**Product**
A fixed-wing surveillance drone that takes off and lands vertically. We build our own field equipment and need 40 a year.

**Who needs it**
Our crews watch pipelines, borders and fires from clearings with no runway. They carry petrol and can recharge from the van.

**Goals**
- Day and thermal pictures all round, from 10° above level to straight down.
- 6 hours aloft with the cameras alone, cruising at 25 m/s.
- 7 kg payload, cameras included. Our instrument boxes bolt down with four M5 screws on a 150 × 140 mm pattern.
- 3.5 minutes of vertical flight per sortie with a 20% energy reserve. Lift at least 1.4 times the weight.
- Ready for the next sortie without taking the wings off.
- If the main electrical supply fails, 45 minutes of control to fly home.

**Limits**
- 45 kg at take-off, fixed by our operating permit.
- 30.3 kg empty, cameras included.
- Span up to 5.2 m. No packed piece longer than 2 m.
- 3.8 g in flight. Any fuel stays put in a 9 g forward stop.
- Rolling landings must be possible, at 1 m/s sink with one wheel touching first.
- −10 to 40 °C, parked in full sun.

**Cost**
- Materials and bought units: €40,000 an aircraft.
- Tooling: €15,000 in all.

**Who makes it**
A general job shop for metal, wood and plastics. It cannot lay up fibre laminates, and 40 a year will not pay for hard moulds.

## Design

**What 45 kg asks for**

The aircraft weighs 441 N at the permit limit. At 25 m/s, with an assumed lift-to-drag ratio of 10, it needs 44 N of thrust, or 1.1 kW. A propeller at 60% makes that 1.8 kW at the shaft.

Six hours is then 11 kWh. Lithium packs at 165 Wh/kg would weigh 67 kg, so cruise runs on petrol. The 61 cc twin gives 4.2 N m at 7,500 rpm, or 3.3 kW. Its starter is also a 150 W generator.

**Lifting without tilting anything**

Tilting the cruise propeller looks light. But hovering on its 560 mm disc takes 12 kW ideal, almost four times the engine's power. Four separate rotors of 784 mm have 1.93 m² of disc and need 4.3 kW ideal. They stand still in cruise and cost some drag, but nothing has to tilt.

The engine pushes from behind, so its propeller stays out of the view ahead. Two tail booms at x ±484 pass the propeller with about 200 mm to spare and carry an inverted-V tail.

The rotors hang under their own booms at x ±750. Their rear discs overlap the tail booms in plan. Mounted on top, the blades would sweep within a few millimetres of those booms. Underneath, they clear them by about 100 mm.

**Rotor torque and energy**

A 140 Kv motor gives 0.068 N m per ampere.

| Thrust of one rotor | Torque needed | Motor gives |
|---|---|---|
| 110 N, hover | 3.5 N m | 4.5 rated |
| 175 N at 81 A | 5.5 N m | 7 peak |
| 215 N at 100 A | 6.8 N m | 7 peak |

Four times 175 N is 1.6 times the weight. But the full payload puts the balance point 665 mm behind the front rotors and 780 mm ahead of the rear ones. Level lift is then 350 × 1,445 / 780 = 648 N, or 1.47 times. Each side has its own 12S 8 Ah pack. At 95 A in hover, 80% of it lasts 8 × 0.8 × 60 / 95 = 4.0 minutes.

**A wing that fits the van**

The wing has 1.67 m² and cruises at a lift coefficient of 0.69. It splits into a centre piece, two 350 mm inserts that carry the lift booms, and two outer panels. An insert and panel in one would be 2.03 m long with the spar stub and winglet, which is over the limit.

Bought carbon tubes take the bending. At 3.8 g I estimate 560 N m beside the pod. The 40 × 2.3 spar has a section modulus of 2,430 mm³, so it sees 230 MPa. The 35 × 1.5 joiner sees more: 370 N m on 1,270 mm³, or 290 MPa. Roll-wrapped tube bears about 570 in compression. The same tubes in aluminium would add 852 cm³ × 1.26 g/cm³ = 1.1 kg. The spar's 35.4 mm bore takes the 35 mm joiner directly.

The tail booms are 25 × 2 tube of 190 GPa. Over 1,030 mm, 50 N of tail load turns the end by 0.8°. Ordinary 100 GPa tube would give 1.6°.

**Skins without laminate**

With no laminating and €15,000 for tooling, moulded shells are out unless the buyer holds to the empty mass. The wing skins, canopy and belly panel are ASA sheet formed over plugs. Pod sections, cowls, end ribs, tail and control surfaces are sintered PA12, which needs no tool. I keep these pieces to about 600 mm, so the pod is bonded from three lengths and each aileron from two. Plywood ribs and spruce stringers are laser-cut.

ASA grows more with heat than the frame does. Stringers about 36 mm apart keep the 1 mm skins flat through 40 K above their 45 °C bonding temperature. At twice the spacing they would buckle after about 10 K.

**Lift booms and pylons**

Each lift boom is 40 × 40 × 1 square tube in 6061. At a rotor's full 215 N, the pylon bolt 592 mm away sees 127 N m. The weakest section is at the plug's 24 mm hole between the bolts. With both rotors at full thrust it sees about 110 MPa, against a yield near 240. One rotor alone pulls the far bolt with 215 × 592 / 268 = 475 N, so a 33 × 18 × 3 plate inside the tube leads this to the tube's corners.

**Landing gear and tank**

The main gear is one 8 mm arch of 7075, laser-cut and rolled. With 620 N on one wheel, the lever to the bolts is 285 mm. Across the 60 mm strip less two 6.6 mm holes this gives 354 MPa, against a yield near 500. Two 12 mm frames lead the moment round the belly into the pod's walls.

The 12-litre HDPE tank is rotationally moulded. That needs only a light sheet-metal tool, not a hard mould. It lies near the balance point. At 9 g it pushes forward with 850 N on a 15 mm square tube. The tank's flat front, 196 mm wide, spreads this between supports 218 mm apart, which gives about 110 MPa.

**Small axes**

All surfaces use the same type of 15 mm servo, rated 1.2 N m. Hinge moments at 25 m/s, with assumed coefficients, are:
- aileron 0.4 N m
- flap 0.95 N m
- ruddervator 0.4 N m, shared by two servos

The nose wheel trails its steering axis by 19 mm. With 83 N on it and a friction of 0.7, steering takes 1.1 N m. That is close to the rating, so crews should steer while rolling.

The camera ball turns on direct-drive motors. The tilt motor's 0.1 N m would hold 0.5 kg only 5 mm off its axis at 3.8 g, so two slotted steel plates balance the ball. Pan is endless through a slip ring. Tilt runs from 10° up to 90° down, within stops that protect its lead.

**Wires, hoses and fuel**

Leads run along the pod's walls, over the tank and up into the wing. Motor leads run inside the lift booms and tail leads inside the tail booms. The joints along the wing and those of the lift and tail booms have blind-mate plugs, which connect as the pieces go together. The lift packs, and the leads between pod and centre wing, are plugged in by hand.

The tank's hose joints sit behind a drained guard, away from the electrics. Filling is through a dry-break valve in the pod's side. Bought units include the engine, motors, controllers, packs, radios, autopilot, cameras, servos, wheels and carbon tubes.

**Assembly and service**

1. Bond the pod with its frames, then fit the tank, steering and bay floor.
2. Fit the belly panel, gear, camera turret and engine module.
3. Bolt on the centre wing, then the tail booms and tail.
4. Slide on the inserts, bolt the lift booms under them, then slide on the outer panels. Close the latches at each joint.
5. Load the lift packs and close the canopy.

Between sorties, four canopy screws give access to both packs. The engine comes off its four isolators from behind.

**Check against the brief**

- Pictures: missed in part. Pan is endless and tilt runs from 10° up to 90° down. But the nose leg crosses the view ahead, the main gear and the propeller cross the view aft, and the pod's belly, the wings and the lift rotors block it at 10° up. May crews look into these gaps by turning the aircraft? Clearing them would take folding legs and a second turret, on an aircraft that is already too heavy.
- Endurance: to be tested. About 8 kg of petrol at an assumed 1 kg/h suggests 8 hours with the cameras alone.
- Cruise at 25 m/s: to be tested.
- Payload: the floor has the M5 pattern; its strength under 7 kg at 3.8 g is to be tested. Not with a full tank, see below.
- Vertical flight: calculated at 4.0 minutes against 3.5, to be tested. Lift of 1.47 times the weight is too close to 1.4 to count as met until a rotor's thrust is measured on a part-used pack.
- Wings on between sorties: met. The packs lift out ahead of the wing, and the filler is in the pod's side.
- Control after generator failure: to be tested. 80% of 89 Wh at an estimated 72 W is 59 minutes.
- Take-off at 45 kg: met only by trading fuel against payload.
- Empty mass: missed. I estimate 34.8 kg against 30.3, plus up to 2 kg of cables and hoses. Shells without laminate are the main cause. Full tank and full payload together would come to about 49 kg, or 51 with the cables and hoses. Will the buyer accept up to 36.8 kg empty, which leaves about 2.5 kg of petrol beside the full payload? If not, the pod, tail and wing shells must be bought in as laminate, with the saving and the cost of their moulds still to be worked out against the €15,000.
- Span 4.70 m against 5.2: met. Longest packed piece 1.72 m against 2, the lift boom with its pods and with the rotors turned across it: met.
- 3.8 g, 9 g and the one-wheel landing: to be tested. The wing tubes, lift booms and gear arch stay below the strengths named above. Before release I must derive the 620 N from the 1 m/s, compare the tank bar with its material's yield, and calculate the bay floor, pack tray, nose fork and sintered seats.
- Temperature: to be tested. The skins should stay flat to 85 °C. The packs' heat in a sunlit pod and their capacity at −10 °C are still to be worked out.
- Cost: not shown. Materials and bought units need pricing against €40,000, and the plugs and tank tool against €15,000.

Balance is open too. With the cameras alone it lies at about 25% of the mean chord. The full payload moves it to about 16%, a nose-heavy trim. Whether the ruddervators can hold it at landing speed has yet to be calculated.

**Open points**

The model that follows still has the sintered and formed shells, fixed legs and a single turret. Its release waits until the buyer has accepted the empty mass and the gaps in the view, or the pieces behind a refusal have been changed and the need is met.

design.py (build123d, millimetres) builds the pieces and their assembly, and ends with product, the parts list, where each made piece names the folder of its shop programs. Its other words: bodies: what moves as one, the first standing still; joins: how the copies of a body hold; joints: a tree, each at 0 in the pose drawn; loops: pins that close a linkage; cables: drawn only; order: each copy with the way it comes from, and how far; show: about six seconds of the product at work; yearly: how many are made in a year; spec: the ratings, loads, sizes and flows of such a product; drives: what moves each axis; tools: tool points with their payload; balances: it walks, flies, swims or balances. Part 1 of 6:

FILE: design.py
"""X runs to port, y aft from the nose, z up from the floor. Handed pieces are drawn for the port side."""

import math
from bisect import bisect
from collections import defaultdict
from contextlib import contextmanager
from functools import cache
from itertools import accumulate

from build123d import *


ADD, CUT, KEEP = Mode.ADD, Mode.SUBTRACT, Mode.INTERSECT
X, Y, Z = Vector(1, 0, 0), Vector(0, 1, 0), Vector(0, 0, 1)
BOND = 0.15  # glue line
SEAM = 0.4  # gap round a cover
SLIP = 0.4  # play of a tube or pin in a sintered bore
FAR = 400  # reach of a cut that goes right through

# ---- Fuselage: origin at the nose, on the thrust line
THRUST_Z = 425
WIDEST = -35
FUSELAGE_ROWS = (  # y, half width, bottom, top, fullness above, fullness below
    (0, 5, -39, -30, 2, 2), (3, 18, -53, -15, 2, 2), (12, 36, -70, 5, 2, 2), (39, 62, -92, 33, 2.1, 2.1),
    (78, 83, -109, 62, 2.2, 2.3), (122, 98, -117, 86, 2.2, 2.5), (178, 111, -120, 106, 2.3, 2.7),
    (260, 123, -120, 125, 2.4, 3), (340, 130, -120, 134, 2.5, 3.2), (430, 133, -120, 137, 2.6, 3.4),
    (620, 132, -120, 131, 3, 3.8), (780, 130, -120, 127, 3.5, 4), (900, 130, -120, 123, 4.2, 4),
    (1050, 129, -120, 117, 5, 4), (1130, 127, -120, 106, 5, 4), (1215, 121, -120, 84, 4.5, 4))
COVER_WALL, LIP_DEPTH, SHELL_WALL, REAR_WALL = 1.6, 1.8, 3.3, 2.2
NOSE_JOINT, REAR_JOINT, LAP, LAP_WALL = 250, 800, 12, 6  # the pod is three bonded lengths
FIREWALL_Y, FIREWALL_PLY, SHIELD_T = 1215, 6, 0.5
FIREWALL_T = FIREWALL_PLY + SHIELD_T
SADDLE_Z = 50  # the wall is doubled from here up to the wing
SADDLE_OPENING = (105, 1200, 60)  # half width, rear edge and corner radius of the opening under the wing's trailing edge
CANOPY_FRONT, CANOPY_FRONT_R, CANOPY_SHOULDER, CANOPY_REAR, CANOPY_HALF = 37, 100, 690, 758, 136
CANOPY_EDGE_Z, CANOPY_RISE, CANOPY_LIP = -6, 2.6, 16
SEAM_LAND, LIP_LAND = (71, 48), (127, 20)  # foot and slope of the cuts that blunt the rebate's rim and the lip under the canopy's front corners
CANOPY_SCREWS, CANOPY_INSERT = ((155, 9), (620, 30)), (4, 6, 2)  # y, z; diameter, length and depth of their M3 inserts
BELLY_FRONT, BELLY_REAR, BELLY_EDGE, BELLY_LIP, BELLY_R = 78, 790, -77, 17, 25
BELLY_SCREWS = ((117, -85), (450, -85), (540, -85), (750, -85))
DECK_Z, FLOOR_Z, FLOOR_T = -54, -68, 4
FLOOR_FRONT, FLOOR_REAR, FLOOR_HALF, FLOOR_NOSE_HALF, LEDGE_X = 275, 732, 118, 104, 109
FLOOR_SCREWS = tuple((s * 113, y) for s in (1, -1) for y in (370, 520, 705))
LONGERON_X, LONGERON_T, LONGERON_H, LONGERON_Y = 121.5, 2.5, 45, (320, 1090)  # bay 243 wide
BAY_RIBS_Y, FRAMES_Y, FRAME_T = (330, 450, 570, 690), (764, 1015, 1096), 3
TANK_W, TANK_H, TANK_L, TANK_R, TANK_WALL, TANK_Z = 212, 146, 426, 32, 2.3, -29  # 12 litres
TANK_PLAY, TANK_PAD_W, TANK_CUSHION = 4, 10, (70, 60)  # the tank swells into foam
TANK_NECK_Z, TANK_MOUTH, TANK_BAR, TANK_BAR_SCREW_X, BAR_CHEEK = 35, 25, (240, 15, 1), 114.5, 10
STOPPER_PCD, STOPPER_INSIDE, STOPPER_ELBOWS, ELBOW_END, CLUNK, CLUNK_Y = 14, 20, (17, 17, 10), 11, (14, 26), 1100
GUARD_HALF, GUARD_FRONT, GUARD_Z, GUARD_WALL, GUARD_SCREW = 47, 729, (-22, 54), 1.2, (55, 57)
GUARD_DRAIN_Y, TANK_DRAINS_Y, FILLER_AT, FILLER_PAD = 738, (1008, 1195), (126.5, 950, 48.5), 5.5
PITOT, PAYLOAD_Y, PAYLOAD_HOLES = (4, 40), 610, tuple((x, y) for x in (-75, 75) for y in (-70, 70))
PACK, PACK_Y, PACK_Z, PACK_GAP, PACK_PLAY, PACK_PLUG_Z = (58, 160, 120), 330, -30, 4, 1.5, 25  # two lift packs over the turret
PACK_STRAPS_Y, PACK_STRAP, TRAY_HALF, TRAY_T = (-55, 55), (20, 1.2), 65, 2.5
TRAY_FOOT_X = 98  # the legs splay out to the floor's ledges
TRAY_SCREWS = tuple((s * TRAY_FOOT_X, y) for s in (-1, 1) for y in (-35, 70))
BATTERY, BATTERY_Y, STRAP_SCREW_X = (114, 58, 42), 104, 72
DECK_T, DECK_LEAD_AT = 2.5, (30, 215)
SWITCHES_AT = {"Master switch": (125, 480, 1), "Ignition switch": (125, 545, 1)}
LIFT_LEADS_AT = (102, 48, 57)  # x, y in the wing, z in the pod
LEAD_WINDOW, LEAD_WINDOW_AT = (34, 18), (93, 61)  # a pack's socket passes here, so the wing comes off with its lift leads
STATIC_Y, STATIC_PORT, STATIC_TEE_AT = 615, (8, 4, 14), (16.5, GUARD_FRONT, 20)  # a flush port in each wall: head, stem, length
FUEL_GAUGE, FUEL_GAUGE_X = (18, 126), -74  # reads the level through the tank's rear wall
BRIDGE_Y, BRIDGE_HOLES_X, BRIDGE_X, BRIDGE_TOP = (885, 1121), (62, 95), 116, 61
BRIDGE_W, BRIDGE_H, BRIDGE_LEG, BRIDGE_BEAM = 20, 48, 6, 8
BRIDGE_SCREWS, BRIDGE_SEAT = tuple((y, z) for y in (-6, 6) for z in (-17, -39)), 5.5  # both bridges have one pattern

# ---- Wing: origin at the root leading edge; a section is (leading edge, chord, thickness, camber, trailing edge)
WING_Y, WING_Z = 795, 512
ROOT, TIP = (0, 420, 63, 8.4, 2.4), (90, 300, 39, 6, 2.4)  # NACA 2415 and 2413
CENTRE_HALF, INSERT_SPAN, PANEL_SPAN, JOINT_GAP = 520, 350, 1020, 0.3
SKIN, RIB_T, END_RIB_T, NOSE_SEAM = 1, 3, 4, 0.18
SPAR_AT, SOCKET_D, SOCKET_WALL, SPAR_D, STUB = (155, 6), 40, 2.3, 35, 200
JOINER_WALL, JOINER_BONDED, SPAR_WALL = 1.5, 120, 1
TIP_SPAR_AT, TIP_SPAR_D, TIP_STUB, TIP_RIB_PAD_T = (200, 5), 20, 150, 6
SPAR_END, TIP_SPAR_START, PIN, SHOULDER = 785, 585, (8, 30), 2
LOOM_AT, LOOM_D, LOOM_ENTRY = (235, 9), 16, (0, 245, 50)
PINS_AT, PLUG = ((20, 2), (345, 4)), (12, 28, 12)
POWER_AT, POWER_PLUG, LEAD_PITCH, ARMING_AT, ARMING_D = (198, 9), (12, 28, 14), 6.6, (156, 195), 16  # the lift leads
POLES, POLE_L = ((-6, 7), (6, 5.5)), 9  # y, diameter: plus has the thicker pin, so no power plug goes in the wrong way round
CENTRE_RIBS_X, PANEL_RIBS_X = (215, 373), (200, 400, 590, 780)
PANEL_RIBS = tuple(f"Panel rib {letter}" for letter in "ABCD")
# The skins grow with heat more than their frame does. Stringers about 36 apart keep them flat through 40 K; they are bonded at 45 C, with a tough acrylic glue.
STRINGER_T, UPPER, LOWER, NOSE = 3, 1, -1, 0
STRINGER_DEPTHS = {NOSE: (10, 6), UPPER: (10, 6), LOWER: (7, 6)}  # at the root and at the tip
STRINGERS_AT = {  # y and skin of each
    "Centre stringer": ((0, NOSE), *((y, UPPER) for y in (70, 106, 142, 178, 212, 244))),
    "Centre lower stringer": tuple((y, LOWER) for y in (70, 106, 142, 174, 250)),
    "Short stringer": ((212, LOWER),),  # either side of the flap servo's bay
    "Insert stringer": ((0, NOSE), *((y, UPPER) for y in range(70, 323, 36))),
    "Insert lower stringer": tuple((y, LOWER) for y in (70, 106, 142, 178, 215, 246, 278, 318))}
CENTRE_STRINGERS, INSERT_STRINGERS = ((f"{where} stringer", f"{where} lower stringer") for where in ("Centre", "Insert"))
BOX_STRINGERS, STRINGER_SEAT = (*CENTRE_STRINGERS, "Short stringer"), 8  # those that end on the centre box
PANEL_STRINGERS = {f"Panel stringer {letter}": row for letter, row in zip("ABCDEFGHJKLMNPQR", (  # y, skin, first and last rib
    (0, NOSE, 0, 5), (70, UPPER, 0, 2), (104, UPPER, 0, 4), *((y, UPPER, 0, 5) for y in (137, 173, 211, 249, 286)),
    (70, LOWER, 0, 2), (104, LOWER, 0, 4), *((y, LOWER, 0, 5) for y in (137, 173, 209, 287)), (249, LOWER, 0, 2), (249, LOWER, 3, 5)))}
LATCH_Y, LATCH_IN, LATCH_OUT, LATCH_W, LATCH_H = (55, 300), 35, 70, 15, 5
KEEPER_SCREW_X, LATCH_SCREWS_X = -24, (22, 60)
FLAP_X, FLAP_SHROUD, FLAP_HINGE, FLAP_R = (126, 462), 290, (298, 6), 18
AILERON_X, AILERON_SHROUD, AILERON_HINGE, AILERON_R = (48, 1000), 338, (342, 3.7), (12.4, 6.6)
AILERON_JOINT = 524  # two bonded lengths
AILERON_GAP, LUG_PLAY, FLAP_GAP = 3.5, 1, 1.5  # at each end; nylon grows from the middle lug by 1.9 in 40 K more than the wing
FLAP_SPAR_Y, AILERON_SPAR_Y, WIRE_D, WIRE_WALL = 274, 322, 3, 0.5  # the hinge wires are hard-drawn tube
WIRES = {"flap": (116.2, 355.3), "aileron": (36.2, 984), "ruddervator": (15.5, 613)}  # start, length
HATCH_HALF, HATCH_Y, HATCH_SCREWS = 80, (43, 201), tuple((x, y) for x in (-72, 72) for y in (118, 192))
FAIRING_Y, BOLT_POCKET, BOLT_SEATS_Z = 776, (50, 42), (20, 10)
FAIRING_LIP, FAIRING_SCREW_X = 11, 55  # the fairing's front edge is screwed to a lip of the pod
TIP_ROWS = (  # x, z, cant, leading edge, chord, thickness, camber
    (0, 0, 0, 90, 300, 39, 6), (55, 0, 0, 98, 290, 37, 5.8), (110, 0, 0, 109, 277, 35, 5.5), (165, 0, 0, 122, 262, 33, 5),
    (220, 0, 0, 137, 245, 31, 4.5), (270, 0, 0, 153, 229, 29, 4), (315, 0, 1, 170, 213, 26, 3.5), (352, 1, 5, 188, 198, 24, 3),
    (384, 6, 16, 207, 183, 21, 2.5), (410, 17, 35, 227, 169, 19, 2), (428, 37, 62, 248, 155, 17, 1.5),
    (436, 62, 81, 265, 143, 15, 1), (439, 88, 85, 278, 133, 14, 1))
WINGLET_ROWS = (TIP_ROWS[-1], (445, 158, 85, 310, 110, 12, 1), (451, 228, 85, 343, 87, 10, 0.5), (456, 280, 85, 368, 69, 8, 0.5),
                (458, 302, 85, 381, 59, 7, 0), (459, 316, 85, 397, 45, 5, 0), (459.5, 324, 85, 420, 23, 2.5, 0))
TIP_LUGS_Y, TIP_SCREW_X, LAMP_Y, LAMP_D = (160, 315), 12, 330, 22

# ---- Servos and links
SERVO, SERVO_AXIS, SERVO_EARS_Z, SERVO_HOLES = (36, 15, 30), 8, -9.5, (-31, 11)
ARM, FLAP_ARM, FLAP_BIAS, ARM_T, BALL_RISE, ROD_L, SHANK_L = 20, 30, 17.5, 3, 5, 65, 20
LID_X, LID_Y, LID_T = (-42, 14), (-44, 24), 1.5
LID_SCREWS = tuple((x, y) for x in (-38, 10) for y in (-40, 20))
FLAP_SERVO, AILERON_SERVO = (305, 222), (495, 258)  # x, y of the arm's root

# ---- Tail: origin at the leading edge of the apex, x down the port panel
BOOM_X, BOOM_Z, BOOM_D, BOOM_WALL, BOOM_START = 484, 2, 25, 2, 250
BOOM_BOLT_Y, BOOM_BOLT_SEAT, BOOM_INSERT, BOOM_BOX_WALL = 272, 502.5, (5, 8), 3.5
TAIL_Y, TAIL, TAIL_SLOPE, TAIL_WALL = 2245, (0, 300, 26, 0, 1.6), 38, 1
TAIL_SPAN = BOOM_X / math.cos(math.radians(TAIL_SLOPE))
TAIL_HINGE, TAIL_R, RUDDER_X, SLEEVE_D, SLEEVE_DEPTH, SLEEVE_BOLT_Y = 220, 7, (27, TAIL_SPAN - 17), 31, 150, 40
TAIL_SERVOS, TAIL_RIBS_X = ((265, 134), (389, 134)), (100, 195, 318, 440, 561)
TAIL_HINGES_X, TAIL_LUG = TAIL_RIBS_X[1:4], (6, 8)  # width, diameter
STRAPS_Y, STRAP_L, STRAP_W, STRAP_T, STRAP_SCREWS_X = (50, 195), 66, 14, 1.5, (24, 56)
TAIL_SPAR_Y, TAIL_WEB_T, TAIL_CAP = 74, 1.2, (12, 2.4)
TAIL_PLUG, TAIL_RECEPTACLE = (20.8, 14), (18.6, 7)  # diameter, length
SOCKET_ROOM, TAIL_COLLAR = (6, 270, 19, 0, 1), 1.8  # the hollow in a tail socket, and the panel's wall round its spigot
TAIL_JOINT, TAIL_SPIGOT, TAIL_LOOM_Y = 585, 22, 172  # the boom's socket is bonded on

# ---- Lift kit: origin on the boom's axis over a motor, y toward the wing
LIFT_X, LIFT_Z, LIFT_Y = 750, 463, (225, 1670)
TUBE, TUBE_WALL, TUBE_R, TUBE_END = 40, 1, 3, 45
PYLON_BOLTS_Y, PYLON_Y, PYLON_RAMP_Y, PYLON_TOE_Y, PYLON_TOE = (22, 290), (-38, 480), 422, 471, 6
PYLON_WALL, PYLON_PILOT, PYLON_LOOM_Y, PYLON_PLUG = 2.5, (228, 8, 12), POWER_AT[0], (24, 13)  # pilot: y, diameter, length
PYLON_INSERT, PYLON_BOSS_D, INSERT_WEBS_Y = (8.1, 12.7), 16, (36, 356, 387)
BACKING = (33, 18, 3)  # a plate under each pylon bolt's head, across the flat of the boom's upper wall
PYLON_SLOT = 2  # the rear boss locates the pylon; the front boss and its bolt lie in slots this much longer than wide
POD_ROWS = ((-138, 4, -12, -4, 2, 2), (-135, 14, -22, 8, 2.2, 2.2), (-122, 29, -36, 20, 2.6, 2.5), (-95, 42, -51, 25, 3, 3),
            (-55, 52, -60, 26, 3.2, 3.8), (0, 55, -63, 27, 3.4, 4), (45, 51, -60, 26, 3.8, 3.8), (90, 39, -46, 25, 5, 4),
            (125, 28, -30, 24, 7, 6), (150, 24, -24, 24, 9, 8))
POD_WIDEST, POD_SPLIT, POD_WALL, BAFFLE_Y, POD_NECK_SCREW_Y = -8, 4, 1, -72, 138
POD_SCREWS, POD_NECK_SEAT, POD_POST_Y, POD_POST_SEAT = ((31, BAFFLE_Y), (-31, BAFFLE_Y)), 22.3, -102, 2.5
POD_SLOT_W, POD_RIB_H, POD_INLETS, POD_OUTLETS = 6, 4, ((11, 20), -118, -78), ((6, 16), 54, 78)  # slots in the underside: x each side, from y, to y
BRACKET_T, BRACKET_Y, BRACKET_BOLTS_Y, BRACKET_TOP, BRACKET_LOW = 1.5, (-110, 105), (58, 92), 12, -4
BRACKET_PLAY, BRACKET_RAMP, BRACKET_WINDOW = 0.1, 30, (22, 44, 6)
MOTOR_D, MOTOR_H, MOTOR_PCD, ROTOR_PCD = 81, 45, 30, 23
ESC, ESC_Y, ESC_SCREWS_Y = (34, 68, 16), -60, (-55, -85)
BANK, BANK_AT, BANK_SCREWS_Y = (17, 50, 34), (15, 2), (12, 33)  # the capacitors, on a cheek of the bracket: size, y and z
RIVET_NUT_HOLE, RIVET_NUT_FLANGE, CLINCH_HOLE = 6, (9, 0.8), 5.4  # both M4
ROTOR_HUB = (42, 8)
ROTOR_ROWS = ((15, 30, 7, 0), (45, 36, 7, 9), (85, 62, 7, 19), (130, 72, 6.5, 17), (200, 62, 5, 12),
              (280, 47, 3.6, 8.5), (350, 32, 2.4, 7), (382, 20, 1.6, 6), (392, 8, 1, 6))  # radius, chord, thickness, pitch angle

# ---- Engine: origin at its back flange, on the thrust line
ENGINE_Y, MOUNT_T, ISOLATOR = 1300, 4, 20
ISOLATORS_AT = tuple((x, z) for x in (-52, 52) for z in (-42, 42))
STANDOFFS_AT = tuple((x, z) for x in (-36, 36) for z in (-40, 40))
STANDOFF_L = ENGINE_Y - FIREWALL_Y - ISOLATOR - MOUNT_T
CYLINDERS_Y, MUFFLER_X, MUFFLER_D, MUFFLER_AHEAD = {1: 67, -1: 55}, 83, 46, 64
MUFFLER_SLEEVE, DRAIN_AT = (52, -8, 84), (62, 1275)  # diameter, bottom, top; x, y
DRIVER_Y, BACKPLATE_T, PROP_HUB, PROP_ANGLE = 182, 3, (44, 22), -38
SPINNER_D, SPINNER_L, SHAFT_END = 100, 118, 226
PROP_ROWS = ((14, 30, 18, 0), (50, 32, 13, 28), (95, 42, 8, 27), (150, 45, 6, 18), (210, 38, 4, 13), (258, 24, 2.5, 11), (280, 8, 1.2, 10))
THROTTLE_X, THROTTLE_Z, THROTTLE_Y, THROTTLE_SERVO_Y = 20, -82, 1343, 1256
THROTTLE_SCREWS, IGNITION_AT = ((-12, -97), (-12, -67)), (-62, -82)
TEE_NUTS = {3: (4.2, 12), 6: (7.5, 19)}  # thread: barrel, flange
GROMMETS_AT, GROMMET_D = ((-16, 59), (18, 59)), 20  # loom and fuel lines
COWL_ROWS = ((1215.5, 121, -120, 83, 4.5, 4), (1280, 113, -120, 77, 3.8, 3.9), (1350, 102, -119, 70, 3.2, 3.6),
             (1420, 84, -116, 62, 2.8, 3.2), (1460, 69, -113, 56, 2.6, 3), (1476, 61, -108, 53, 2.6, 3))
CHEEK_ROWS = ((1218, 163, -55, 52, 4.5, 4), (1270, 146, -52, 50, 4.5, 4), (1340, 128, -48, 47, 4.5, 4),
              (1410, 123, -44, 43, 4.5, 4), (1473, 121, -36, 38, 4.5, 4))
SCOOP_ROWS = ((1310, 45, 40, 95, 2.6, 3), (1350, 42, 40, 89, 2.5, 3), (1390, 33, 40, 76, 2.3, 3), (1430, 18, 40, 56, 2, 3))
COWL_BAND = 16  # the cowl's rim runs on inside the cheek scoops
COWL_WALL, COWL_SPLIT, COWL_LUGS_X, COWL_SCREW_Y, COWL_TAB_AT = 1.2, 8, (89, 42), 1226, (1440, 17)

# ---- Landing gear
WHEEL_D, WHEEL_W, RIM_D, HUB_W, AXLE_SPACER, WHEEL_BEARING_W = 150, 31, 106, 24, 16, 7
NOSE_AXLE_Y, WHEELBASE, TRACK = 169, 888, 670
MAIN_AXLE_Y = NOSE_AXLE_Y + WHEELBASE
ARCH_T, ARCH_W, ARCH_TOP = 8, (60, 28), -122
ARCH_BENDS, ARCH_FLAT = ((330, 25), (125, 65)), 10  # centre-line radius, angle
ARCH_BOLT_X, HARDPOINTS_Y, HARDPOINT_T, HARDPOINT_DEPTH, GEAR_PAD_T = 50, (-17, 17), 12, 10, 5.5
ARCH_BOLTS = tuple((s * ARCH_BOLT_X, y) for s in (-1, 1) for y in HARDPOINTS_Y)
HARDPOINT_OUTSIDE = ((63, 0), (96, 7), (117, 22), (117, 54))  # x and height of its corners, from the belly up the wall
HARDPOINT_INSIDE = ((113, 54), (109, 25), (91, HARDPOINT_DEPTH + 3), (76, HARDPOINT_DEPTH), (42, HARDPOINT_DEPTH), (28, HARDPOINT_DEPTH - 3))
STEER_Y, LEG, LEG_TOP, LEG_R, LEG_SLOPE = 150, 15, 296, 52, 46
FORK_GAP, FORK_CROWN, FORK_END, FORK_ARM, FORK_BOLTS = 80, 92, 118, 6, (99, 111)
STEER_HOUSING_D, STEER_ARM_T, STEER_SERVO_Y, BUSH_PLAY = 20, 8, 230, 1.2
KEEL_Y, KEEL_HALF, KEEL_Z, KEEL_T, KEEL_FLANGE = (89, 244), 14, -104, 2, (75, 14)  # the box between two frames that holds the steering column
STEER_HOUSING_Z = (-109, DECK_Z - SERVO_EARS_Z + ARM_T - STEER_ARM_T - BUSH_PLAY)

# ---- Turret: origin at the ball's centre
TURRET_Y, TURRET_Z, TURRET_R, BALL_R, BALL_HALF, BALL_WALL, BALL_SPLIT = 340, 255, 72, 71, 40, 2, -24
YOKE_X, YOKE_DECK, YOKE_TOP = (41, 45), (73, 78), 93
PAN_MOTOR, TILT_MOTOR = (63, 24, 36, 13), (40, 20, 19, 7)  # diameter, height, screw circle, bore
DAMPER, DAMPERS_AT, TURRET_PLATE_T = 15, tuple((x, y) for x in (-50, 50) for y in (-45, 45)), 3
CHEEK_SCREWS, CAP_SCREWS_Z, TRUNNION_PCD, SLIP_RING_PCD = ((38, 8), (-38, 8), (0, 58)), (58, -58), 30, 21
CRADLE_Z, ZOOM_AT, RANGER_AT, THERMAL_AT = -24, (-7.5, 2), (28, 2), (0, -40)
WINDOW_SEATS, THERMAL_FLARE = (59, 59, 39), 8
WINDOWS = ("Zoom window", "Rangefinder window", "Thermal window")
TRUNNION_PAD, EAR_T, CRADLE_T = 3, 2.5, 4
ZOOM_SCREWS, THERMAL_SCREWS = ((ZOOM_AT[0], 10), (ZOOM_AT[0], 28)), ((-19, -15), (19, -15))
GIMBAL_BOX, GIMBAL_AT, TILT_BEARING = (24, 24, 8), (14, 19), (20, 27, 4)
TRIM, TRIM_SEAT, TRIM_ANGLE, TRIM_SCREW_X, TRIM_TRAVEL = (40, 36, 4), 63, 36, 12, 3  # two plates behind and above the cameras balance the tilt axis
TILT_RANGE, TILT_OVERRUN = (-10, 90), 2
STOP_Z, STOP_D, STOP_DEPTH, STOP_PLAY, STOP_WALL = 40, 5, 2.5, 1, 1.5  # the tilt stop: a peg on each cheek runs in a groove of the ball
GIMBAL_SCREWS = tuple((GIMBAL_AT[0], GIMBAL_AT[1] + s * 15.5) for s in (1, -1))

# ---- Electronics ahead of the payload's room: size, then x and y
DECK_BOXES = {"Video radio": ((50, 76, 20), (62, 205)), "Generator regulator": ((70, 96, 28), (-58, 197))}
FLOOR_BOXES = {"Telemetry radio": ((46, 64, 18), (-82, 472)), "Servo regulator": ((40, 60, 16), (-25, 472))}
BOXES = DECK_BOXES | FLOOR_BOXES
BOARD, BOARD_AT, BOARD_POST = (80, 100, 1.6), (58, 468), 10
BOARD_HOLES = tuple((x, y) for x in (-35, 35) for y in (-45, 45))
BOARD_PLUGS = {"battery": (-10, -42), "regulator": (20, -39), "generator": (-31, -6), "autopilot": (-14, 43), "ignition": (6, 43), "starter": (20, 43),
               "Ignition switch": (33, 26), "Master switch": (33, 12)}
AUTOPILOT, AUTOPILOT_Y, RECEIVER, RECEIVER_Y, HUB, HUB_Y, SHELF_Z = (94, 44, 22), 74, (46, 28, 12), 68, (92, 28, 14), 116, -8

# ---- Fasteners: standard, diameter, length
SCREWS = {**{f"Screw {d}x{n}": ("TAPPING", d, n) for d, n in ((2.2, 6.5), (2.2, 9.5), (2.9, 9.5), (2.9, 13))},
          **{f"Screw M2.5x{n}": ("ISO4762", 2.5, n) for n in (6, 8)},
          **{f"Screw M{d}x{n}": ("ISO7380", d, n) for d, n in ((3, 6), (3, 8), (3, 10), (3, 12), (4, 6), (4, 8), (4, 12), (5, 12), (6, 10))},
          **{f"Bolt M{d}x{n}": ("ISO4762", d, n) for d, n in ((3, 20), (4, 16), (4, 20), (4, 30), (4, 40), (5, 16), (5, 50), (6, 20), (6, 25), (6, 45), (6, 55))},
          **{f"Axle M8x{n}": ("ISO4762", 8, n) for n in (60, 80)}}
WASHER_T, SMALL_WASHER_T = 1.6, 0.8  # M6 and M4

# ---- Frames
FUSELAGE = Pos(0, 0, THRUST_Z)
WING = Pos(0, WING_Y, WING_Z)
WING_IN_FUSELAGE = Pos(0, WING_Y, WING_Z - THRUST_Z)
CANOPY = Pos(0, 0, CANOPY_EDGE_Z) * Rot(CANOPY_RISE, 0, 0)
APEX = Pos(0, TAIL_Y, WING_Z + BOOM_Z + BOOM_X * math.tan(math.radians(TAIL_SLOPE)))
TAIL_PANEL = APEX * Rot(0, TAIL_SLOPE, 0)
ENGINE = Pos(0, ENGINE_Y, THRUST_Z)
TURRET = Pos(0, TURRET_Y, TURRET_Z)
FLIP = Rot(180, 0, 0)


# ================================================================ Features
def at(point, way=Z, x=None):
    """A place whose z points along way."""
    return Location(Plane(point, z_dir=way) if x is None else Plane(point, x_dir=x, z_dir=way))


def block(x0, x1, y0, y1, z0, z1, mode=ADD, place=Pos()):
    """A box between limits."""
    (x0, x1), (y0, y1), (z0, z1) = sorted((x0, x1)), sorted((y0, y1)), sorted((z0, z1))
    add(Solid.make_box(x1 - x0, y1 - y0, z1 - z0, Plane(place * Pos(x0, y0, z0))), mode=mode)


def boss(places, d, z0, z1, mode=ADD):
    """A cylinder from z0 to z1 at each place."""
    places = [places] if isinstance(places, Location) else places
    add([Solid.make_cylinder(d / 2, abs(z1 - z0), Plane(p * Pos(0, 0, min(z0, z1)))) for p in places], mode=mode)


def bore(places, d, z0, z1):
    boss(places, d, z0, z1, CUT)


def lead_in(place, d, depth=1):
    """A funnel at the mouth of a bore; the place's z points out of it."""
    add(place * Pos(0, 0, -depth) * Solid.make_cone(d / 2, d / 2 + depth + 1, depth + 1), mode=CUT)


def spanwise(y, z):
    return at((0, y, z), X)


def lengthwise(x, z):
    return at((x, 0, z), Y)


def circle_of(d, count, start=45):
    return [Rot(0, 0, start + 360 * k / count) * Pos(d / 2, 0, 0) for k in range(count)]


def turned_part(*points):
    """A solid of revolution about z from (radius, z) corners."""
    with BuildPart() as piece:
        with BuildSketch(Plane.XZ):
            Polygon(*points, align=None)
        revolve(axis=Axis.Z)
    return piece.part


def tube(d, wall, length):
    with BuildPart() as piece:
        with BuildSketch():
            Circle(d / 2)
            Circle(d / 2 - wall, mode=CUT)
        extrude(amount=length)
    return piece.part


def handed(part):
    """The starboard twin of a port piece."""
    with BuildPart() as twin:
        add(part.mirror(Plane.YZ))
    return twin.part


def on_skin(solid, start, way):
    """The place on a body's face that a ray from outside meets first; z is the outward normal."""
    point, normal = min(solid.find_intersection_points(Axis(start, way)), key=lambda hit: (hit[0] - Vector(start)).length)
    return at(point, normal if normal.dot(Vector(way)) < 0 else -normal)


# ================================================================ Lofted bodies
def hoop(y, half, z0, z1, above, below, mid):
    """The outline across y: two superellipse halves that meet at the height mid."""
    edges = []
    for high, power in ((z1 - mid, above), (z0 - mid, below)):
        turns = [k * math.pi / 400 for k in range(401)]
        fine = [Vector(half * math.copysign(abs(math.cos(t)) ** (2 / power), math.cos(t)) * (k != 200), y,
                       mid + high * abs(math.sin(t)) ** (2 / power) * (0 < k < 400)) for k, t in enumerate(turns)]
        run = [0, *accumulate((b - a).length for a, b in zip(fine, fine[1:]))]
        spots = [(bisect(run, s := run[-1] * k / 12) - 1, s) for k in range(1, 12)]
        points = [fine[0], *(fine[i] + (fine[i + 1] - fine[i]) * ((s - run[i]) / (run[i + 1] - run[i])) for i, s in spots), fine[-1]]
        ways = [Z * math.copysign(run[-1] / 12, way * high) for way in (1, -1)]
        edges.append(Edge.make_spline(points, ways, parameters=list(range(13)), scale=False))
    return Wire(edges)


def faired(rows, share):
    """The row at that share of the body's length, on curves that never overshoot the given rows."""
    steps = [math.hypot(b[0] - a[0], max(abs(v - u) for u, v in zip(a[1:4], b[1:4]))) for a, b in zip(rows, rows[1:])]
    rates = [[(v - u) / h for u, v in zip(a, b)] for a, b, h in zip(rows, rows[1:], steps)]
    slopes = [rates[0], *([2 * p * q / (p + q) if p * q > 0 else 0 for p, q in zip(a, b)] for a, b in zip(rates, rates[1:])), rates[-1]]
    s, k = share * sum(steps), 0
    while k < len(steps) - 1 and s > steps[k]:
        s, k = s - steps[k], k + 1
    t, h = s / steps[k], steps[k]
    return [(1 + 2 * t) * (1 - t) ** 2 * a + t * (1 - t) ** 2 * h * p + t * t * (3 - 2 * t) * b + t * t * (t - 1) * h * q
            for a, b, p, q in zip(rows[k], rows[k + 1], slopes[k], slopes[k + 1])]


@cache
def hull(rows, mid, wall=0.0, count=8, blunt=False):
    """A smooth body along y. With a wall: the room inside it, which runs past the open ends. A blunt body has a closed nose."""
    hoops = []
    for k in range(count):
        share = (k / (count - 1)) ** (1.5 if blunt else 1)
        (y, half, z0, z1, above, below), ahead = faired(rows, share), faired(rows, share + 1e-4)
        slopes = [(b - a) * sign / (ahead[0] - y) for a, b, sign in zip((half, z0, z1), ahead[1:4], (1, -1, 1))]
        shift = wall * slopes[0] / math.hypot(1, slopes[0]) + (wall > 0) * ((k == count - 1) - (k == 0 and not blunt))
        less = [wall * math.hypot(1, s) - s * shift for s in slopes]
        hoops.append(hoop(y + shift, half - less[0], z0 + less[1], z1 - less[2], above, below, mid))
    return Solid.make_loft(hoops)


def fuselage(wall=0.0):
    return hull(FUSELAGE_ROWS, WIDEST, wall, 24, True)


def foil_point(section, s, inset=0.0):
    """A point of a NACA four-digit section; s runs from -1 (lower trailing edge) through 0 (nose) to 1 (upper)."""
    lead, chord, thick, camber, trail = section

    def point(s):
        u = s * s
        half = 5 * thick * (0.2969 * abs(s) - 0.126 * u - 0.3516 * u ** 2 + 0.2843 * u ** 3 - 0.1036 * u ** 4) + trail * u / 2
        mean = camber * (1 - ((u - 0.4) / (0.4 if u < 0.4 else 0.6)) ** 2)
        return Vector(0, lead + u * chord, mean + math.copysign(half, s))

    along = (point(s + 1e-5) - point(s - 1e-5)).normalized() if s else Z
    return point(s) + Vector(0, along.Z, -along.Y) * inset


def foil_edge(section, side, inset=0.0, upto=1.0):
    step = side * math.sqrt(upto) / 14
    points = [foil_point(section, k * step, inset) for k in range(15)]
    ways = [(foil_point(section, (k + 0.01) * step, inset) - foil_point(section, (k - 0.01) * step, inset)) * 50 for k in (0, 14)]
    return Edge.make_spline(points, [Z * ways[0].Z, ways[1]], parameters=list(range(15)), scale=False)


def foil(section, inset=0.0, upto=1.0):
    upper, lower = (foil_edge(section, side, inset, upto) for side in (1, -1))
    return Wire([upper, Edge.make_line(upper @ 1, lower @ 1), lower])


def foil_face(section, y, side):
    """The place on a section's upper (1) or lower (-1) face at y; its y runs aft along the face."""
    s = side * math.sqrt((y - section[0]) / section[1])
    point, aft = foil_point(section, s), foil_point(section, s * 1.001) - foil_point(section, s * 0.999)
    return Pos(point) * Rot(math.degrees(math.atan2(aft.Z, aft.Y)), 0, 0)


def panel_section(x):
    return tuple(a + (b - a) * x / PANEL_SPAN for a, b in zip(ROOT, TIP))


def wing_body(x0, x1, inset=0.0, tapered=False):
    """The wing between two stations, or with an inset what lies inside its skins."""
    return Solid.make_loft([Pos(x, 0, 0) * foil(panel_section(x * tapered), inset, 0.96 if inset > 0 else 1) for x in (x0, x1)], True)


def wing_core(x0, x1, tapered=False):
    return wing_body(x0, x1, SKIN + BOND, tapered)


def wing_skin(x0, x1, side, tapered=False):
    rims = []
    for x in (x0, x1):
        outer, inner = (foil_edge(panel_section(x * tapered), side, inset) for inset in (0, SKIN))
        rims.append(Pos(x, 0, 0) * Wire([outer, Edge.make_line(outer @ 1, inner @ 1), inner, Edge.make_line(inner @ 0, outer @ 0)]))
    return Solid.make_loft(rims, True)


# ================================================================ Fuselage
def canopy_plan(grow=0.0, half=CANOPY_HALF):
    """The canopy's outline from above; along the sides it lies outside the pod."""
    r, centre = CANOPY_FRONT_R + grow, CANOPY_FRONT + CANOPY_FRONT_R
    with BuildSketch() as plan:
        with BuildLine():
            front = CenterArc((0, centre), r, 200, 140)
            rear = EllipticalCenterArc((0, CANOPY_SHOULDER), half + max(grow, 0), CANOPY_REAR - CANOPY_SHOULDER + grow, start_angle=0, arc_size=180)
            Polyline(front @ 1, (half + 20, centre + 20), rear @ 0)
            Polyline(front @ 0, (-half - 20, centre + 20), rear @ 1)
        make_face()
    return plan.sketch.face()


def canopy_zone(grow, lift):
    return CANOPY * Pos(0, 0, lift) * Solid.extrude(canopy_plan(grow), Z * FAR)


def canopy_land(foot, slope, lift):
    """A wedge across the nose that takes the feather edge off an upright cut through its sloping wall."""
    rise = (foot - CANOPY_FRONT) * math.tan(math.radians(slope))
    with BuildSketch(Plane.YZ) as wedge:
        Polygon((foot, lift), (foot + CANOPY_LIP, lift), (foot + CANOPY_LIP, lift + rise), (CANOPY_FRONT, lift + rise), align=None)
    return CANOPY * Pos(-CANOPY_HALF, 0, 0) * Solid.extrude(wedge.sketch.face(), X * 2 * CANOPY_HALF)


def belly_plan(grow=0.0):
    """The belly panel's outline from below; between its round corners it lies outside the pod."""
    half = [(74, BELLY_FRONT), (150, 230), (150, BELLY_REAR - 70), (129, BELLY_REAR - 30), (129, BELLY_REAR)]
    with BuildSketch() as plan:
        Polygon(*half, *((-x, y) for x, y in half[::-1]), align=None)
        fillet(plan.vertices().group_by(Axis.Y)[0] + plan.vertices().group_by(Axis.Y)[-1], BELLY_R)
        if grow:
            offset(amount=grow, kind=Kind.INTERSECTION)
    return plan.sketch.face()


def belly_zone(grow=0.0):
    return Pos(0, 0, BELLY_EDGE + grow) * Solid.extrude(belly_plan(grow), Z * -FAR)


@cache
def side_screws(spots):
    """Places on both sides of the pod at (y, z)."""
    return [on_skin(fuselage(), (s * FAR, y, z), (-s, 0, 0)) for y, z in spots for s in (1, -1)]


def cover_screws(y0, y1, spots):
    return [p for p in side_screws(spots) if y0 < p.position.Y < y1]


def cover_bosses(y0, y1):
    boss(cover_screws(y0, y1, CANOPY_SCREWS), CANOPY_INSERT[0] + 5, -sum(CANOPY_INSERT[1:]) - 0.5, 0)
    boss(cover_screws(y0, y1, BELLY_SCREWS), 8, -12, 0)


def cover_seats(y0, y1):
    """What the outer layer of the wall gives up to the canopy and the belly panel."""
    with BuildPart() as seats:
        add(canopy_zone(SEAM, -SEAM))
        add(canopy_land(*SEAM_LAND, -SEAM))
        add(belly_zone(SEAM))
        block(-200, 200, y0 - 5, y1 + 5, -200, 200, KEEP)
        add(fuselage(LIP_DEPTH), mode=CUT)
    return seats.part


def open_covers(y0, y1):
    add(canopy_zone(-CANOPY_LIP, CANOPY_LIP), mode=CUT)
    bore(cover_screws(y0, y1, CANOPY_SCREWS), CANOPY_INSERT[0], -11, 0)
    bore(cover_screws(y0, y1, BELLY_SCREWS), 2.3, -11, 0)


def belly_opening(y0):
    block(-FAR, FAR, y0, FRAMES_Y[0] - 2, -FAR, BELLY_EDGE - BELLY_LIP, CUT)


def tank_room(y0, y1, grow):
    with BuildSketch(Plane.XZ.offset(-y0)) as section:
        with Locations((0, TANK_Z)):
            RectangleRounded(TANK_W + 2 * grow, TANK_H + 2 * grow, TANK_R + grow)
    return Solid.extrude(section.sketch.face(), Y * (y1 - y0))


def open_ring(y, grow):
    """Cuts the tank's room out of a ring, and a gap at the top for the loom."""
    add(tank_room(y - 1, y + 20, grow), mode=CUT)
    block(-45, 45, y - 1, y + 20, 0, 100, CUT)


def ring_frame(y, grow=TANK_PLAY, flanged=True):
    """A bulkhead round the tank, with a flange for its foam pad."""
    with BuildPart() as frame:
        block(-150, 150, y, y + FRAME_T, -150, 150)
        if flanged:
            add(tank_room(y, y + TANK_PAD_W, grow + 1.5))
        open_ring(y, grow)
    return frame.part


def longeron_slots():
    for s in (1, -1):
        block(s * (LONGERON_X - 0.1), s * (LONGERON_X + LONGERON_T + 0.1), LONGERON_Y[0] - 0.1, LONGERON_Y[1] + 1,
              WIDEST - LONGERON_H / 2 - 0.1, WIDEST + LONGERON_H / 2 + 0.1, CUT)


def outer_layer(y0, y1, depth):
    """The pod's wall to that depth, between two stations."""
    with BuildPart() as ring:
        block(-200, 200, y0, y1, -200, 200)
        add(fuselage(depth), mode=CUT)
    return ring.part


def steering_servo():
    return at((0, STEER_SERVO_Y, DECK_Z - SERVO_EARS_Z), Z, Y)


def nose_keel():
    """A box under the deck: it takes the nose leg's drag and load from the steering column to a frame at each end.."""
    (front, rear), t, (half, width), lip = KEEL_Y, KEEL_T, KEEL_FLANGE, BELLY_EDGE - BELLY_LIP + 2
    with BuildPart() as keel:
        block(-KEEL_HALF, KEEL_HALF, front + t / 2, rear + t / 2, KEEL_Z, DECK_Z - 1)
        block(t - KEEL_HALF, KEEL_HALF - t, front, rear + t, KEEL_Z + t, DECK_Z, CUT)
        boss(Pos(0, STEER_Y, 0), 30, STEER_HOUSING_Z[0] + STEER_FLANGE[1], DECK_Z - 1)
        block(-half, half, rear, rear + t, KEEL_Z, lip)
        block(-half, half, rear, rear + width, KEEL_Z, KEEL_Z + t)
        bore([spanwise(y, -76) for y in (112, DECK_LEAD_AT[1])], 12, -FAR, FAR)  # for the powder and the servo's lead
    return keel.part


def make_nose_section():
    end, column = NOSE_JOINT + LAP, Pos(0, STEER_Y, 0)
    straps = [Pos(s * STRAP_SCREW_X, BATTERY_Y, DECK_Z) for s in (1, -1)]
    ears = [steering_servo() * Pos(x, 0, SERVO_EARS_Z) for x in SERVO_HOLES]
    with BuildPart() as inside:  # deck, pitot boss and the three frames that carry the keel to the walls
        block(-150, 150, 50, KEEL_Y[1] + KEEL_T, DECK_Z - DECK_T, DECK_Z)
        boss(lengthwise(0, WIDEST), 10, 0, PITOT[1] - 15)
        block(-150, 150, KEEL_Y[0], KEEL_Y[0] + KEEL_T, -150, DECK_Z)
        for y in (STEER_Y - KEEL_T / 2, KEEL_Y[1]):
            block(-150, 150, y, y + KEEL_T, BELLY_EDGE - BELLY_LIP + 1, DECK_Z)
        boss(straps, 8, -10, 0)
        boss(ears, 5.4, -8, 0)
        cover_bosses(0, NOSE_JOINT)
        for s, x in ((1, 32), (1, -48), (-1, 32), (-1, -48)):  # kerbs for the battery, clear of the steering arm
            block(x, x + 16, BATTERY_Y + s * (BATTERY[1] / 2 + 0.3), BATTERY_Y + s * (BATTERY[1] / 2 + 2.3), DECK_Z, DECK_Z + 8)
        bore([Pos(x, y, DECK_Z) for _, (x, y) in DECK_BOXES.values()], 36, -5, 5)
        bore([Pos(x, y, DECK_Z) for name in DECK_BOXES for x, y in box_screws(name)], 3.4, -5, 5)
        bore(Pos(*DECK_LEAD_AT, DECK_Z), 10, -5, 5)
    with BuildPart() as nose:
        add(fuselage())
        block(-200, 200, -10, end, -200, 200, KEEP)
        add(fuselage(SHELL_WALL) - inside.part, mode=CUT)
        add(cover_seats(0, end), mode=CUT)
        open_covers(0, NOSE_JOINT)
        add(canopy_land(*LIP_LAND, CANOPY_LIP), mode=CUT)
        belly_opening(BELLY_FRONT + 14)
        add(nose_keel())
        bore(column, STEER_HOUSING_D + SLIP, -FAR, 0)
        bore(lengthwise(0, WIDEST), PITOT[0] + SLIP, -1, PITOT[1])
        block(SERVO_AXIS - SERVO[0] - 0.3, SERVO_AXIS + 0.3, -SERVO[1] / 2 - 0.3, SERVO[1] / 2 + 0.3, -50, 0, CUT, steering_servo())
        bore(straps, 2.3, -10, 1)
        bore(ears, 1.8, -8, 1)
    return nose.part


TANK_BAR_PLACE = Pos(0, FRAMES_Y[0] - TANK_BAR[1] / 2, FLOOR_Z - FLOOR_T + TANK_BAR[1] / 2)


def tank_bar_screws():
    """On the bar's front face, from its middle."""
    return [at((s * TANK_BAR_SCREW_X, -TANK_BAR[1] / 2, 0), -Y) for s in (1, -1)]


def guard_screws():
    return [at((s * GUARD_SCREW[0], FRAMES_Y[0], GUARD_SCREW[1]), -Y) for s in (1, -1)]


@cache
def fairing_screws():
    return [on_skin(fuselage(), (s * FAIRING_SCREW_X, FAIRING_Y + FAIRING_LIP / 2, FAR), -Z) for s in (1, -1)]


def static_ports():
    return side_screws(((STATIC_Y, WIDEST),))

def make_bay_section():
    start, end = NOSE_JOINT + BOND, REAR_JOINT + LAP
    floor_screws = [Pos(x, y, FLOOR_Z - FLOOR_T) for x, y in FLOOR_SCREWS]
    switches = [at(spot, X, Y) for spot in SWITCHES_AT.values()]
    bar = TANK_BAR[1] / 2
    with BuildPart() as inside:  # floor ledges, ribs, the tank's front frame and the cheeks that its bar bears on
        add(ring_frame(FRAMES_Y[0]))
        with BuildSketch(Plane.XZ.offset(-FRAMES_Y[0])):
            with Locations(*((s * LEAD_WINDOW_AT[0], LEAD_WINDOW_AT[1]) for s in (1, -1))):
                RectangleRounded(*LEAD_WINDOW, 4)
        extrude(amount=-FRAME_T, mode=CUT)
        boss(fairing_screws(), 8, -11, 0)
        add(outer_layer(start - 1, start + 2 * LAP, LAP_WALL))
        add(outer_layer(REAR_JOINT - LAP, end + 1, LAP_WALL - 0.5))
        for s in (1, -1):
            block(s * LEDGE_X, s * 150, FLOOR_FRONT, FRAMES_Y[0], FLOOR_Z - FLOOR_T - 3, FLOOR_Z - FLOOR_T)
            block(s * LEDGE_X, s * 150, -bar - BAR_CHEEK, -bar, -bar, bar - 1, ADD, TANK_BAR_PLACE)
            for y in BAY_RIBS_Y:
                block(s * LONGERON_X, s * 150, y, y + 6, FLOOR_Z - FLOOR_T, -5)
        boss(floor_screws, 8, -8, 0)
        boss(guard_screws(), 8, -10, 0)
        cover_bosses(start, end)
        boss(switches, 22, -3, 20)
    with BuildPart() as lip:  # under the fairing
        add(fuselage(LIP_DEPTH))
        block(-200, 200, FAIRING_Y - 5, FAIRING_Y + FAIRING_LIP, 0, FAR, KEEP)
    with BuildPart() as bay:
        add(fuselage())
        block(-200, 200, start, end, -200, 200, KEEP)
        add(fuselage(SHELL_WALL) - inside.part, mode=CUT)
        add(cover_seats(start, end), mode=CUT)
        add(outer_layer(start - 5, start + LAP, SHELL_WALL + BOND), mode=CUT)
        add(outer_layer(REAR_JOINT, end + 5, REAR_WALL + BOND), mode=CUT)
        open_covers(start, end)
        belly_opening(0)
        add(wing_seat() - lip.part, mode=CUT)
        bore(fairing_screws(), 2.3, -12, 0)
        bore(static_ports(), STATIC_PORT[0] + SLIP, -1, 1)
        bore(static_ports(), STATIC_PORT[1] + SLIP, -SHELL_WALL - 1, 0)
        longeron_slots()
        bore(floor_screws + guard_screws(), 2.3, -10, 1)
        bore([TANK_BAR_PLACE * p for p in tank_bar_screws()], 3.4, -1, BAR_CHEEK + 1)
        bore(switches, 17, 0, 20)
        bore(switches, 6.2, -5, 1)
    return bay.part


def wing_seat():
    """The wing and all above it."""
    with BuildPart() as seat:
        add(WING_IN_FUSELAGE * wing_body(-200, 200, -0.5))
        block(-190, 190, FAIRING_Y - SEAM, FIREWALL_Y + 1, WING_Z - THRUST_Z - 1.5, FAR)
    return seat.part


def saddle_opening():
    """Ends the wall in an upright land where the wing's seat runs out through it."""
    half, rear, r = SADDLE_OPENING
    with BuildSketch(Plane.XY.offset(BRIDGE_TOP + 10)) as plan:
        with Locations((0, rear)):
            Rectangle(2 * half, r + 5, align=(Align.CENTER, Align.MAX))
        fillet(plan.vertices().group_by(Axis.Y)[-1], r)
    return Solid.extrude(plan.sketch.face(), Z * FAR)


def bridge_screws(y):
    return [at((s * (BRIDGE_X + BRIDGE_SEAT), y + dy, BRIDGE_TOP + z), X * s) for s in (1, -1) for dy, z in BRIDGE_SCREWS]


@cache
def cowl_screws():
    return [on_skin(hull(COWL_ROWS, WIDEST), (s * x, COWL_SCREW_Y, way * FAR), Z * -way) for x, way in zip(COWL_LUGS_X, (1, -1)) for s in (1, -1)]


def make_rear_section():
    seat = FIREWALL_Y - FIREWALL_T
    side_bolts = [p for y in BRIDGE_Y for p in bridge_screws(y)]
    pad, filler = Pos(0, MAIN_AXLE_Y, ARCH_TOP), at(FILLER_AT, X)
    with BuildPart() as beds:  # under the gear's hardpoints, with cheeks round the corners
        for y in HARDPOINTS_Y:
            block(-150, 150, y - HARDPOINT_T / 2 - 2, y + HARDPOINT_T / 2 + 2, -5, GEAR_PAD_T + HARDPOINT_OUTSIDE[-1][1], ADD, pad)
        block(-60, 60, -FAR, FAR, GEAR_PAD_T + 2, FAR, CUT, pad)
        add(tank_room(FRAMES_Y[1], FRAMES_Y[2], TANK_PLAY + 1), mode=CUT)
    with BuildPart() as inside:  # doublers, tank frames, pads for the wing bridges and the firewall's ledge
        add(outer_layer(REAR_JOINT + LAP + 1.5, seat - 1, LAP_WALL - 1))
        block(-200, 200, REAR_JOINT + 2 * LAP, seat, -200, SADDLE_Z, CUT)
        for y in FRAMES_Y[1:]:
            add(ring_frame(y))
        add(ring_frame(seat - FRAME_T - BOND, 2 * TANK_PLAY, False))
        add(beds.part)
        boss(filler, 24, -FILLER_PAD, 10)
        for s in (1, -1):
            for y in BRIDGE_Y:
                block(s * (BRIDGE_X + 0.1), s * 150, y - BRIDGE_W / 2 - 4, y + BRIDGE_W / 2 + 4, BRIDGE_TOP - BRIDGE_H - 2, BRIDGE_TOP - 2)
    with BuildPart() as rear:
        add(fuselage())
        block(-200, 200, REAR_JOINT + BOND, FIREWALL_Y + 5, -200, 200, KEEP)
        block(-75, 75, FRAMES_Y[1] + 1 - MAIN_AXLE_Y, FRAMES_Y[2] + 1 - MAIN_AXLE_Y, 0, GEAR_PAD_T, ADD, pad)
        add(fuselage(REAR_WALL) - inside.part, mode=CUT)
        add(cowl_lugs())
        for p in hardpoint_places():
            extrude(p * Plane.XZ.location * hardpoint_outline(True), HARDPOINT_T / 2 + SLIP / 2, both=True, mode=CUT)
        add(wing_seat(), mode=CUT)
        add(saddle_opening(), mode=CUT)
        longeron_slots()
        for y in BRIDGE_Y:
            block(-BRIDGE_X - 0.1, BRIDGE_X + 0.1, y - (BRIDGE_W + SLIP) / 2, y + (BRIDGE_W + SLIP) / 2, BRIDGE_TOP - 3, FAR, CUT)
        bore([pad * Pos(x, y, 0) for x, y in ARCH_BOLTS], 6.6, -1, GEAR_PAD_T + 1)
        bore(side_bolts, 4.5, -BRIDGE_SEAT - 1, 1)
        bore(side_bolts, 8.4, 0, 20)
        bore(filler, 12 + SLIP, -FILLER_PAD - 1, 1)
        bore(filler, 19, 0, 10)
        bore([Pos(0, y, 0) for y in TANK_DRAINS_Y], 6, -FAR, -110)  # drain and air the tank's bay
        bore(cowl_screws(), 2.3, -11, 0)
    return rear.part


def cowl_lugs():
    """Four fingers that pass the firewall and take the cowl's screws."""
    with BuildPart() as lugs:
        for p in cowl_screws():
            block(-7, 7, FIREWALL_Y - FIREWALL_T - FRAME_T - COWL_SCREW_Y - 2, 7, -12, -COWL_WALL - 0.8, ADD, lug_place(p))
            boss(p, 7, -5, -COWL_WALL - 0.4)
            block(-7, 7, FIREWALL_Y - FIREWALL_T - FRAME_T - COWL_SCREW_Y - 2, FIREWALL_Y - COWL_SCREW_Y - 2, -5, -1.2, ADD, lug_place(p))
    return lugs.part


def lug_place(screw):
    normal = Plane(screw).z_dir
    return at(screw.position, normal, Y.cross(normal))


def make_firewall(thickness):
    """The plywood firewall, or the aluminium shield on its engine side."""
    y, half, z0, z1, above, below = FUSELAGE_ROWS[-1]
    inset = REAR_WALL + 0.2
    with BuildPart() as wall:
        extrude(Face(hoop(0, half - inset, z0 + inset, z1 - inset, above, below, WIDEST)), thickness, -Y)
        for p in cowl_screws():
            out = Plane(p).z_dir
            block(-8.5, 8.5, -10, 10, -14, 20, CUT, at((p.position.X, 0, p.position.Z), (out.X, 0, out.Z), (out.Z, 0, -out.X)))
        bore([lengthwise(x, z) for x, z in ISOLATORS_AT], TEE_NUTS[6][0], -10, 10)
        bore([lengthwise(x, z) for x, z in GROMMETS_AT], GROMMET_D, -10, 10)
        bore([lengthwise(x, z) for x, z in THROTTLE_SCREWS + ignition_screws()], TEE_NUTS[3][0], -10, 10)
    return wall.part


def ignition_screws():
    return tuple((IGNITION_AT[0] + dx, IGNITION_AT[1]) for dx in (-29, 29))


def make_canopy():
    with BuildPart() as canopy:
        add(fuselage().moved(CANOPY.inverse()))
        extrude(canopy_plan(), FAR, Z, mode=KEEP)
        add(fuselage(COVER_WALL).moved(CANOPY.inverse()), mode=CUT)
        bore([CANOPY.inverse() * p for p in side_screws(CANOPY_SCREWS)], 3.4, -4, 2)
    return canopy.part


BELLY_HOLES = ((0, TURRET_Y, 2 * TURRET_R + 6), (0, STEER_Y, 22), (0, GUARD_DRAIN_Y, 12))  # x, y, diameter


def make_belly_panel():
    with BuildPart() as panel:
        add(fuselage())
        add(belly_zone(), mode=KEEP)
        add(fuselage(COVER_WALL), mode=CUT)
        for x, y, d in BELLY_HOLES:
            bore(Pos(x, y, 0), d, -FAR, 0)
        bore(side_screws(BELLY_SCREWS), 3.4, -4, 2)
    return panel.part


def make_longeron():
    length = LONGERON_Y[1] - LONGERON_Y[0]
    with BuildPart() as bar:
        with BuildSketch(Plane.YZ):
            with Locations((length / 2, 0)):
                Rectangle(length, LONGERON_H)
                with GridLocations(60, 0, 12, 1):
                    SlotOverall(48, 26, mode=CUT)
        extrude(amount=LONGERON_T / 2, both=True)
    return bar.part


def box_screws(name):
    size, (x, y) = BOXES[name]
    return [(x, y + s * (size[1] / 2 - 8)) for s in (1, -1)]


def make_bay_floor():
    with BuildPart() as floor:
        with BuildSketch():
            Polygon((-FLOOR_NOSE_HALF, FLOOR_FRONT + 5), (FLOOR_NOSE_HALF, FLOOR_FRONT + 5), (FLOOR_HALF, 345), (FLOOR_HALF, FLOOR_REAR),
                    (-FLOOR_HALF, FLOOR_REAR), (-FLOOR_HALF, 345), align=None)
            with Locations((0, TURRET_Y)):
                Circle(PAN_MOTOR[0] / 2 + 6, mode=CUT)
                with Locations(*DAMPERS_AT):
                    Circle(2.25, mode=CUT)
            with Locations((0, PAYLOAD_Y)):
                RectangleRounded(120, 170, 20, mode=CUT)
                with Locations(*PAYLOAD_HOLES):  # a payload is bolted down here, M5
                    Circle(2.75, mode=CUT)
            with Locations(BOARD_AT):  # air under the power board
                RectangleRounded(52, 72, 10, mode=CUT)
            with Locations(*FLOOR_SCREWS, *(p for name in FLOOR_BOXES for p in box_screws(name)), *((x, PACK_Y + y) for x, y in TRAY_SCREWS),
                           *((BOARD_AT[0] + x, BOARD_AT[1] + y) for x, y in BOARD_HOLES)):
                Circle(1.7, mode=CUT)
        extrude(amount=-FLOOR_T)
    return floor.part


def tank_body(inset=0.0):
    with BuildPart() as body:
        with BuildSketch(Plane.XZ.offset(-inset)):
            RectangleRounded(TANK_W - 2 * inset, TANK_H - 2 * inset, TANK_R - inset)
        extrude(amount=2 * inset - TANK_L)
        fillet(body.edges().group_by(Axis.Y)[0] + body.edges().group_by(Axis.Y)[-1], 8 - inset)
        boss(lengthwise(0, TANK_NECK_Z), 40 - 2 * inset, inset - 12, 10)
    return body.part


def make_tank():
    with BuildPart() as tank:
        add(tank_body())
        add(tank_body(TANK_WALL), mode=CUT)
        bore(lengthwise(0, TANK_NECK_Z), TANK_MOUTH, -13, 0)
    return tank.part


def make_tank_stopper():
    """Expanding rubber bung, drawn at its free size, with elbow tubes for vent, filler and feed."""
    with BuildPart() as stopper:
        add(turned_part((0, -8), (TANK_MOUTH / 2 - 0.5, -8), (TANK_MOUTH / 2 + 1.5, -5), (TANK_MOUTH / 2 + 1.5, 0), (16, 0), (16, 3), (0, 3)))
        for place, rise in zip(circle_of(STOPPER_PCD, 3, 90), STOPPER_ELBOWS):
            x, y, _ = place.position
            boss(place, 4, -STOPPER_INSIDE, rise + 2.5)
            boss(spanwise(y, rise), 3.8, x, ELBOW_END)
            bore(place, 2.6, -STOPPER_INSIDE, rise + 1.5)
            bore(spanwise(y, rise), 2.4, x, ELBOW_END)
    return stopper.part
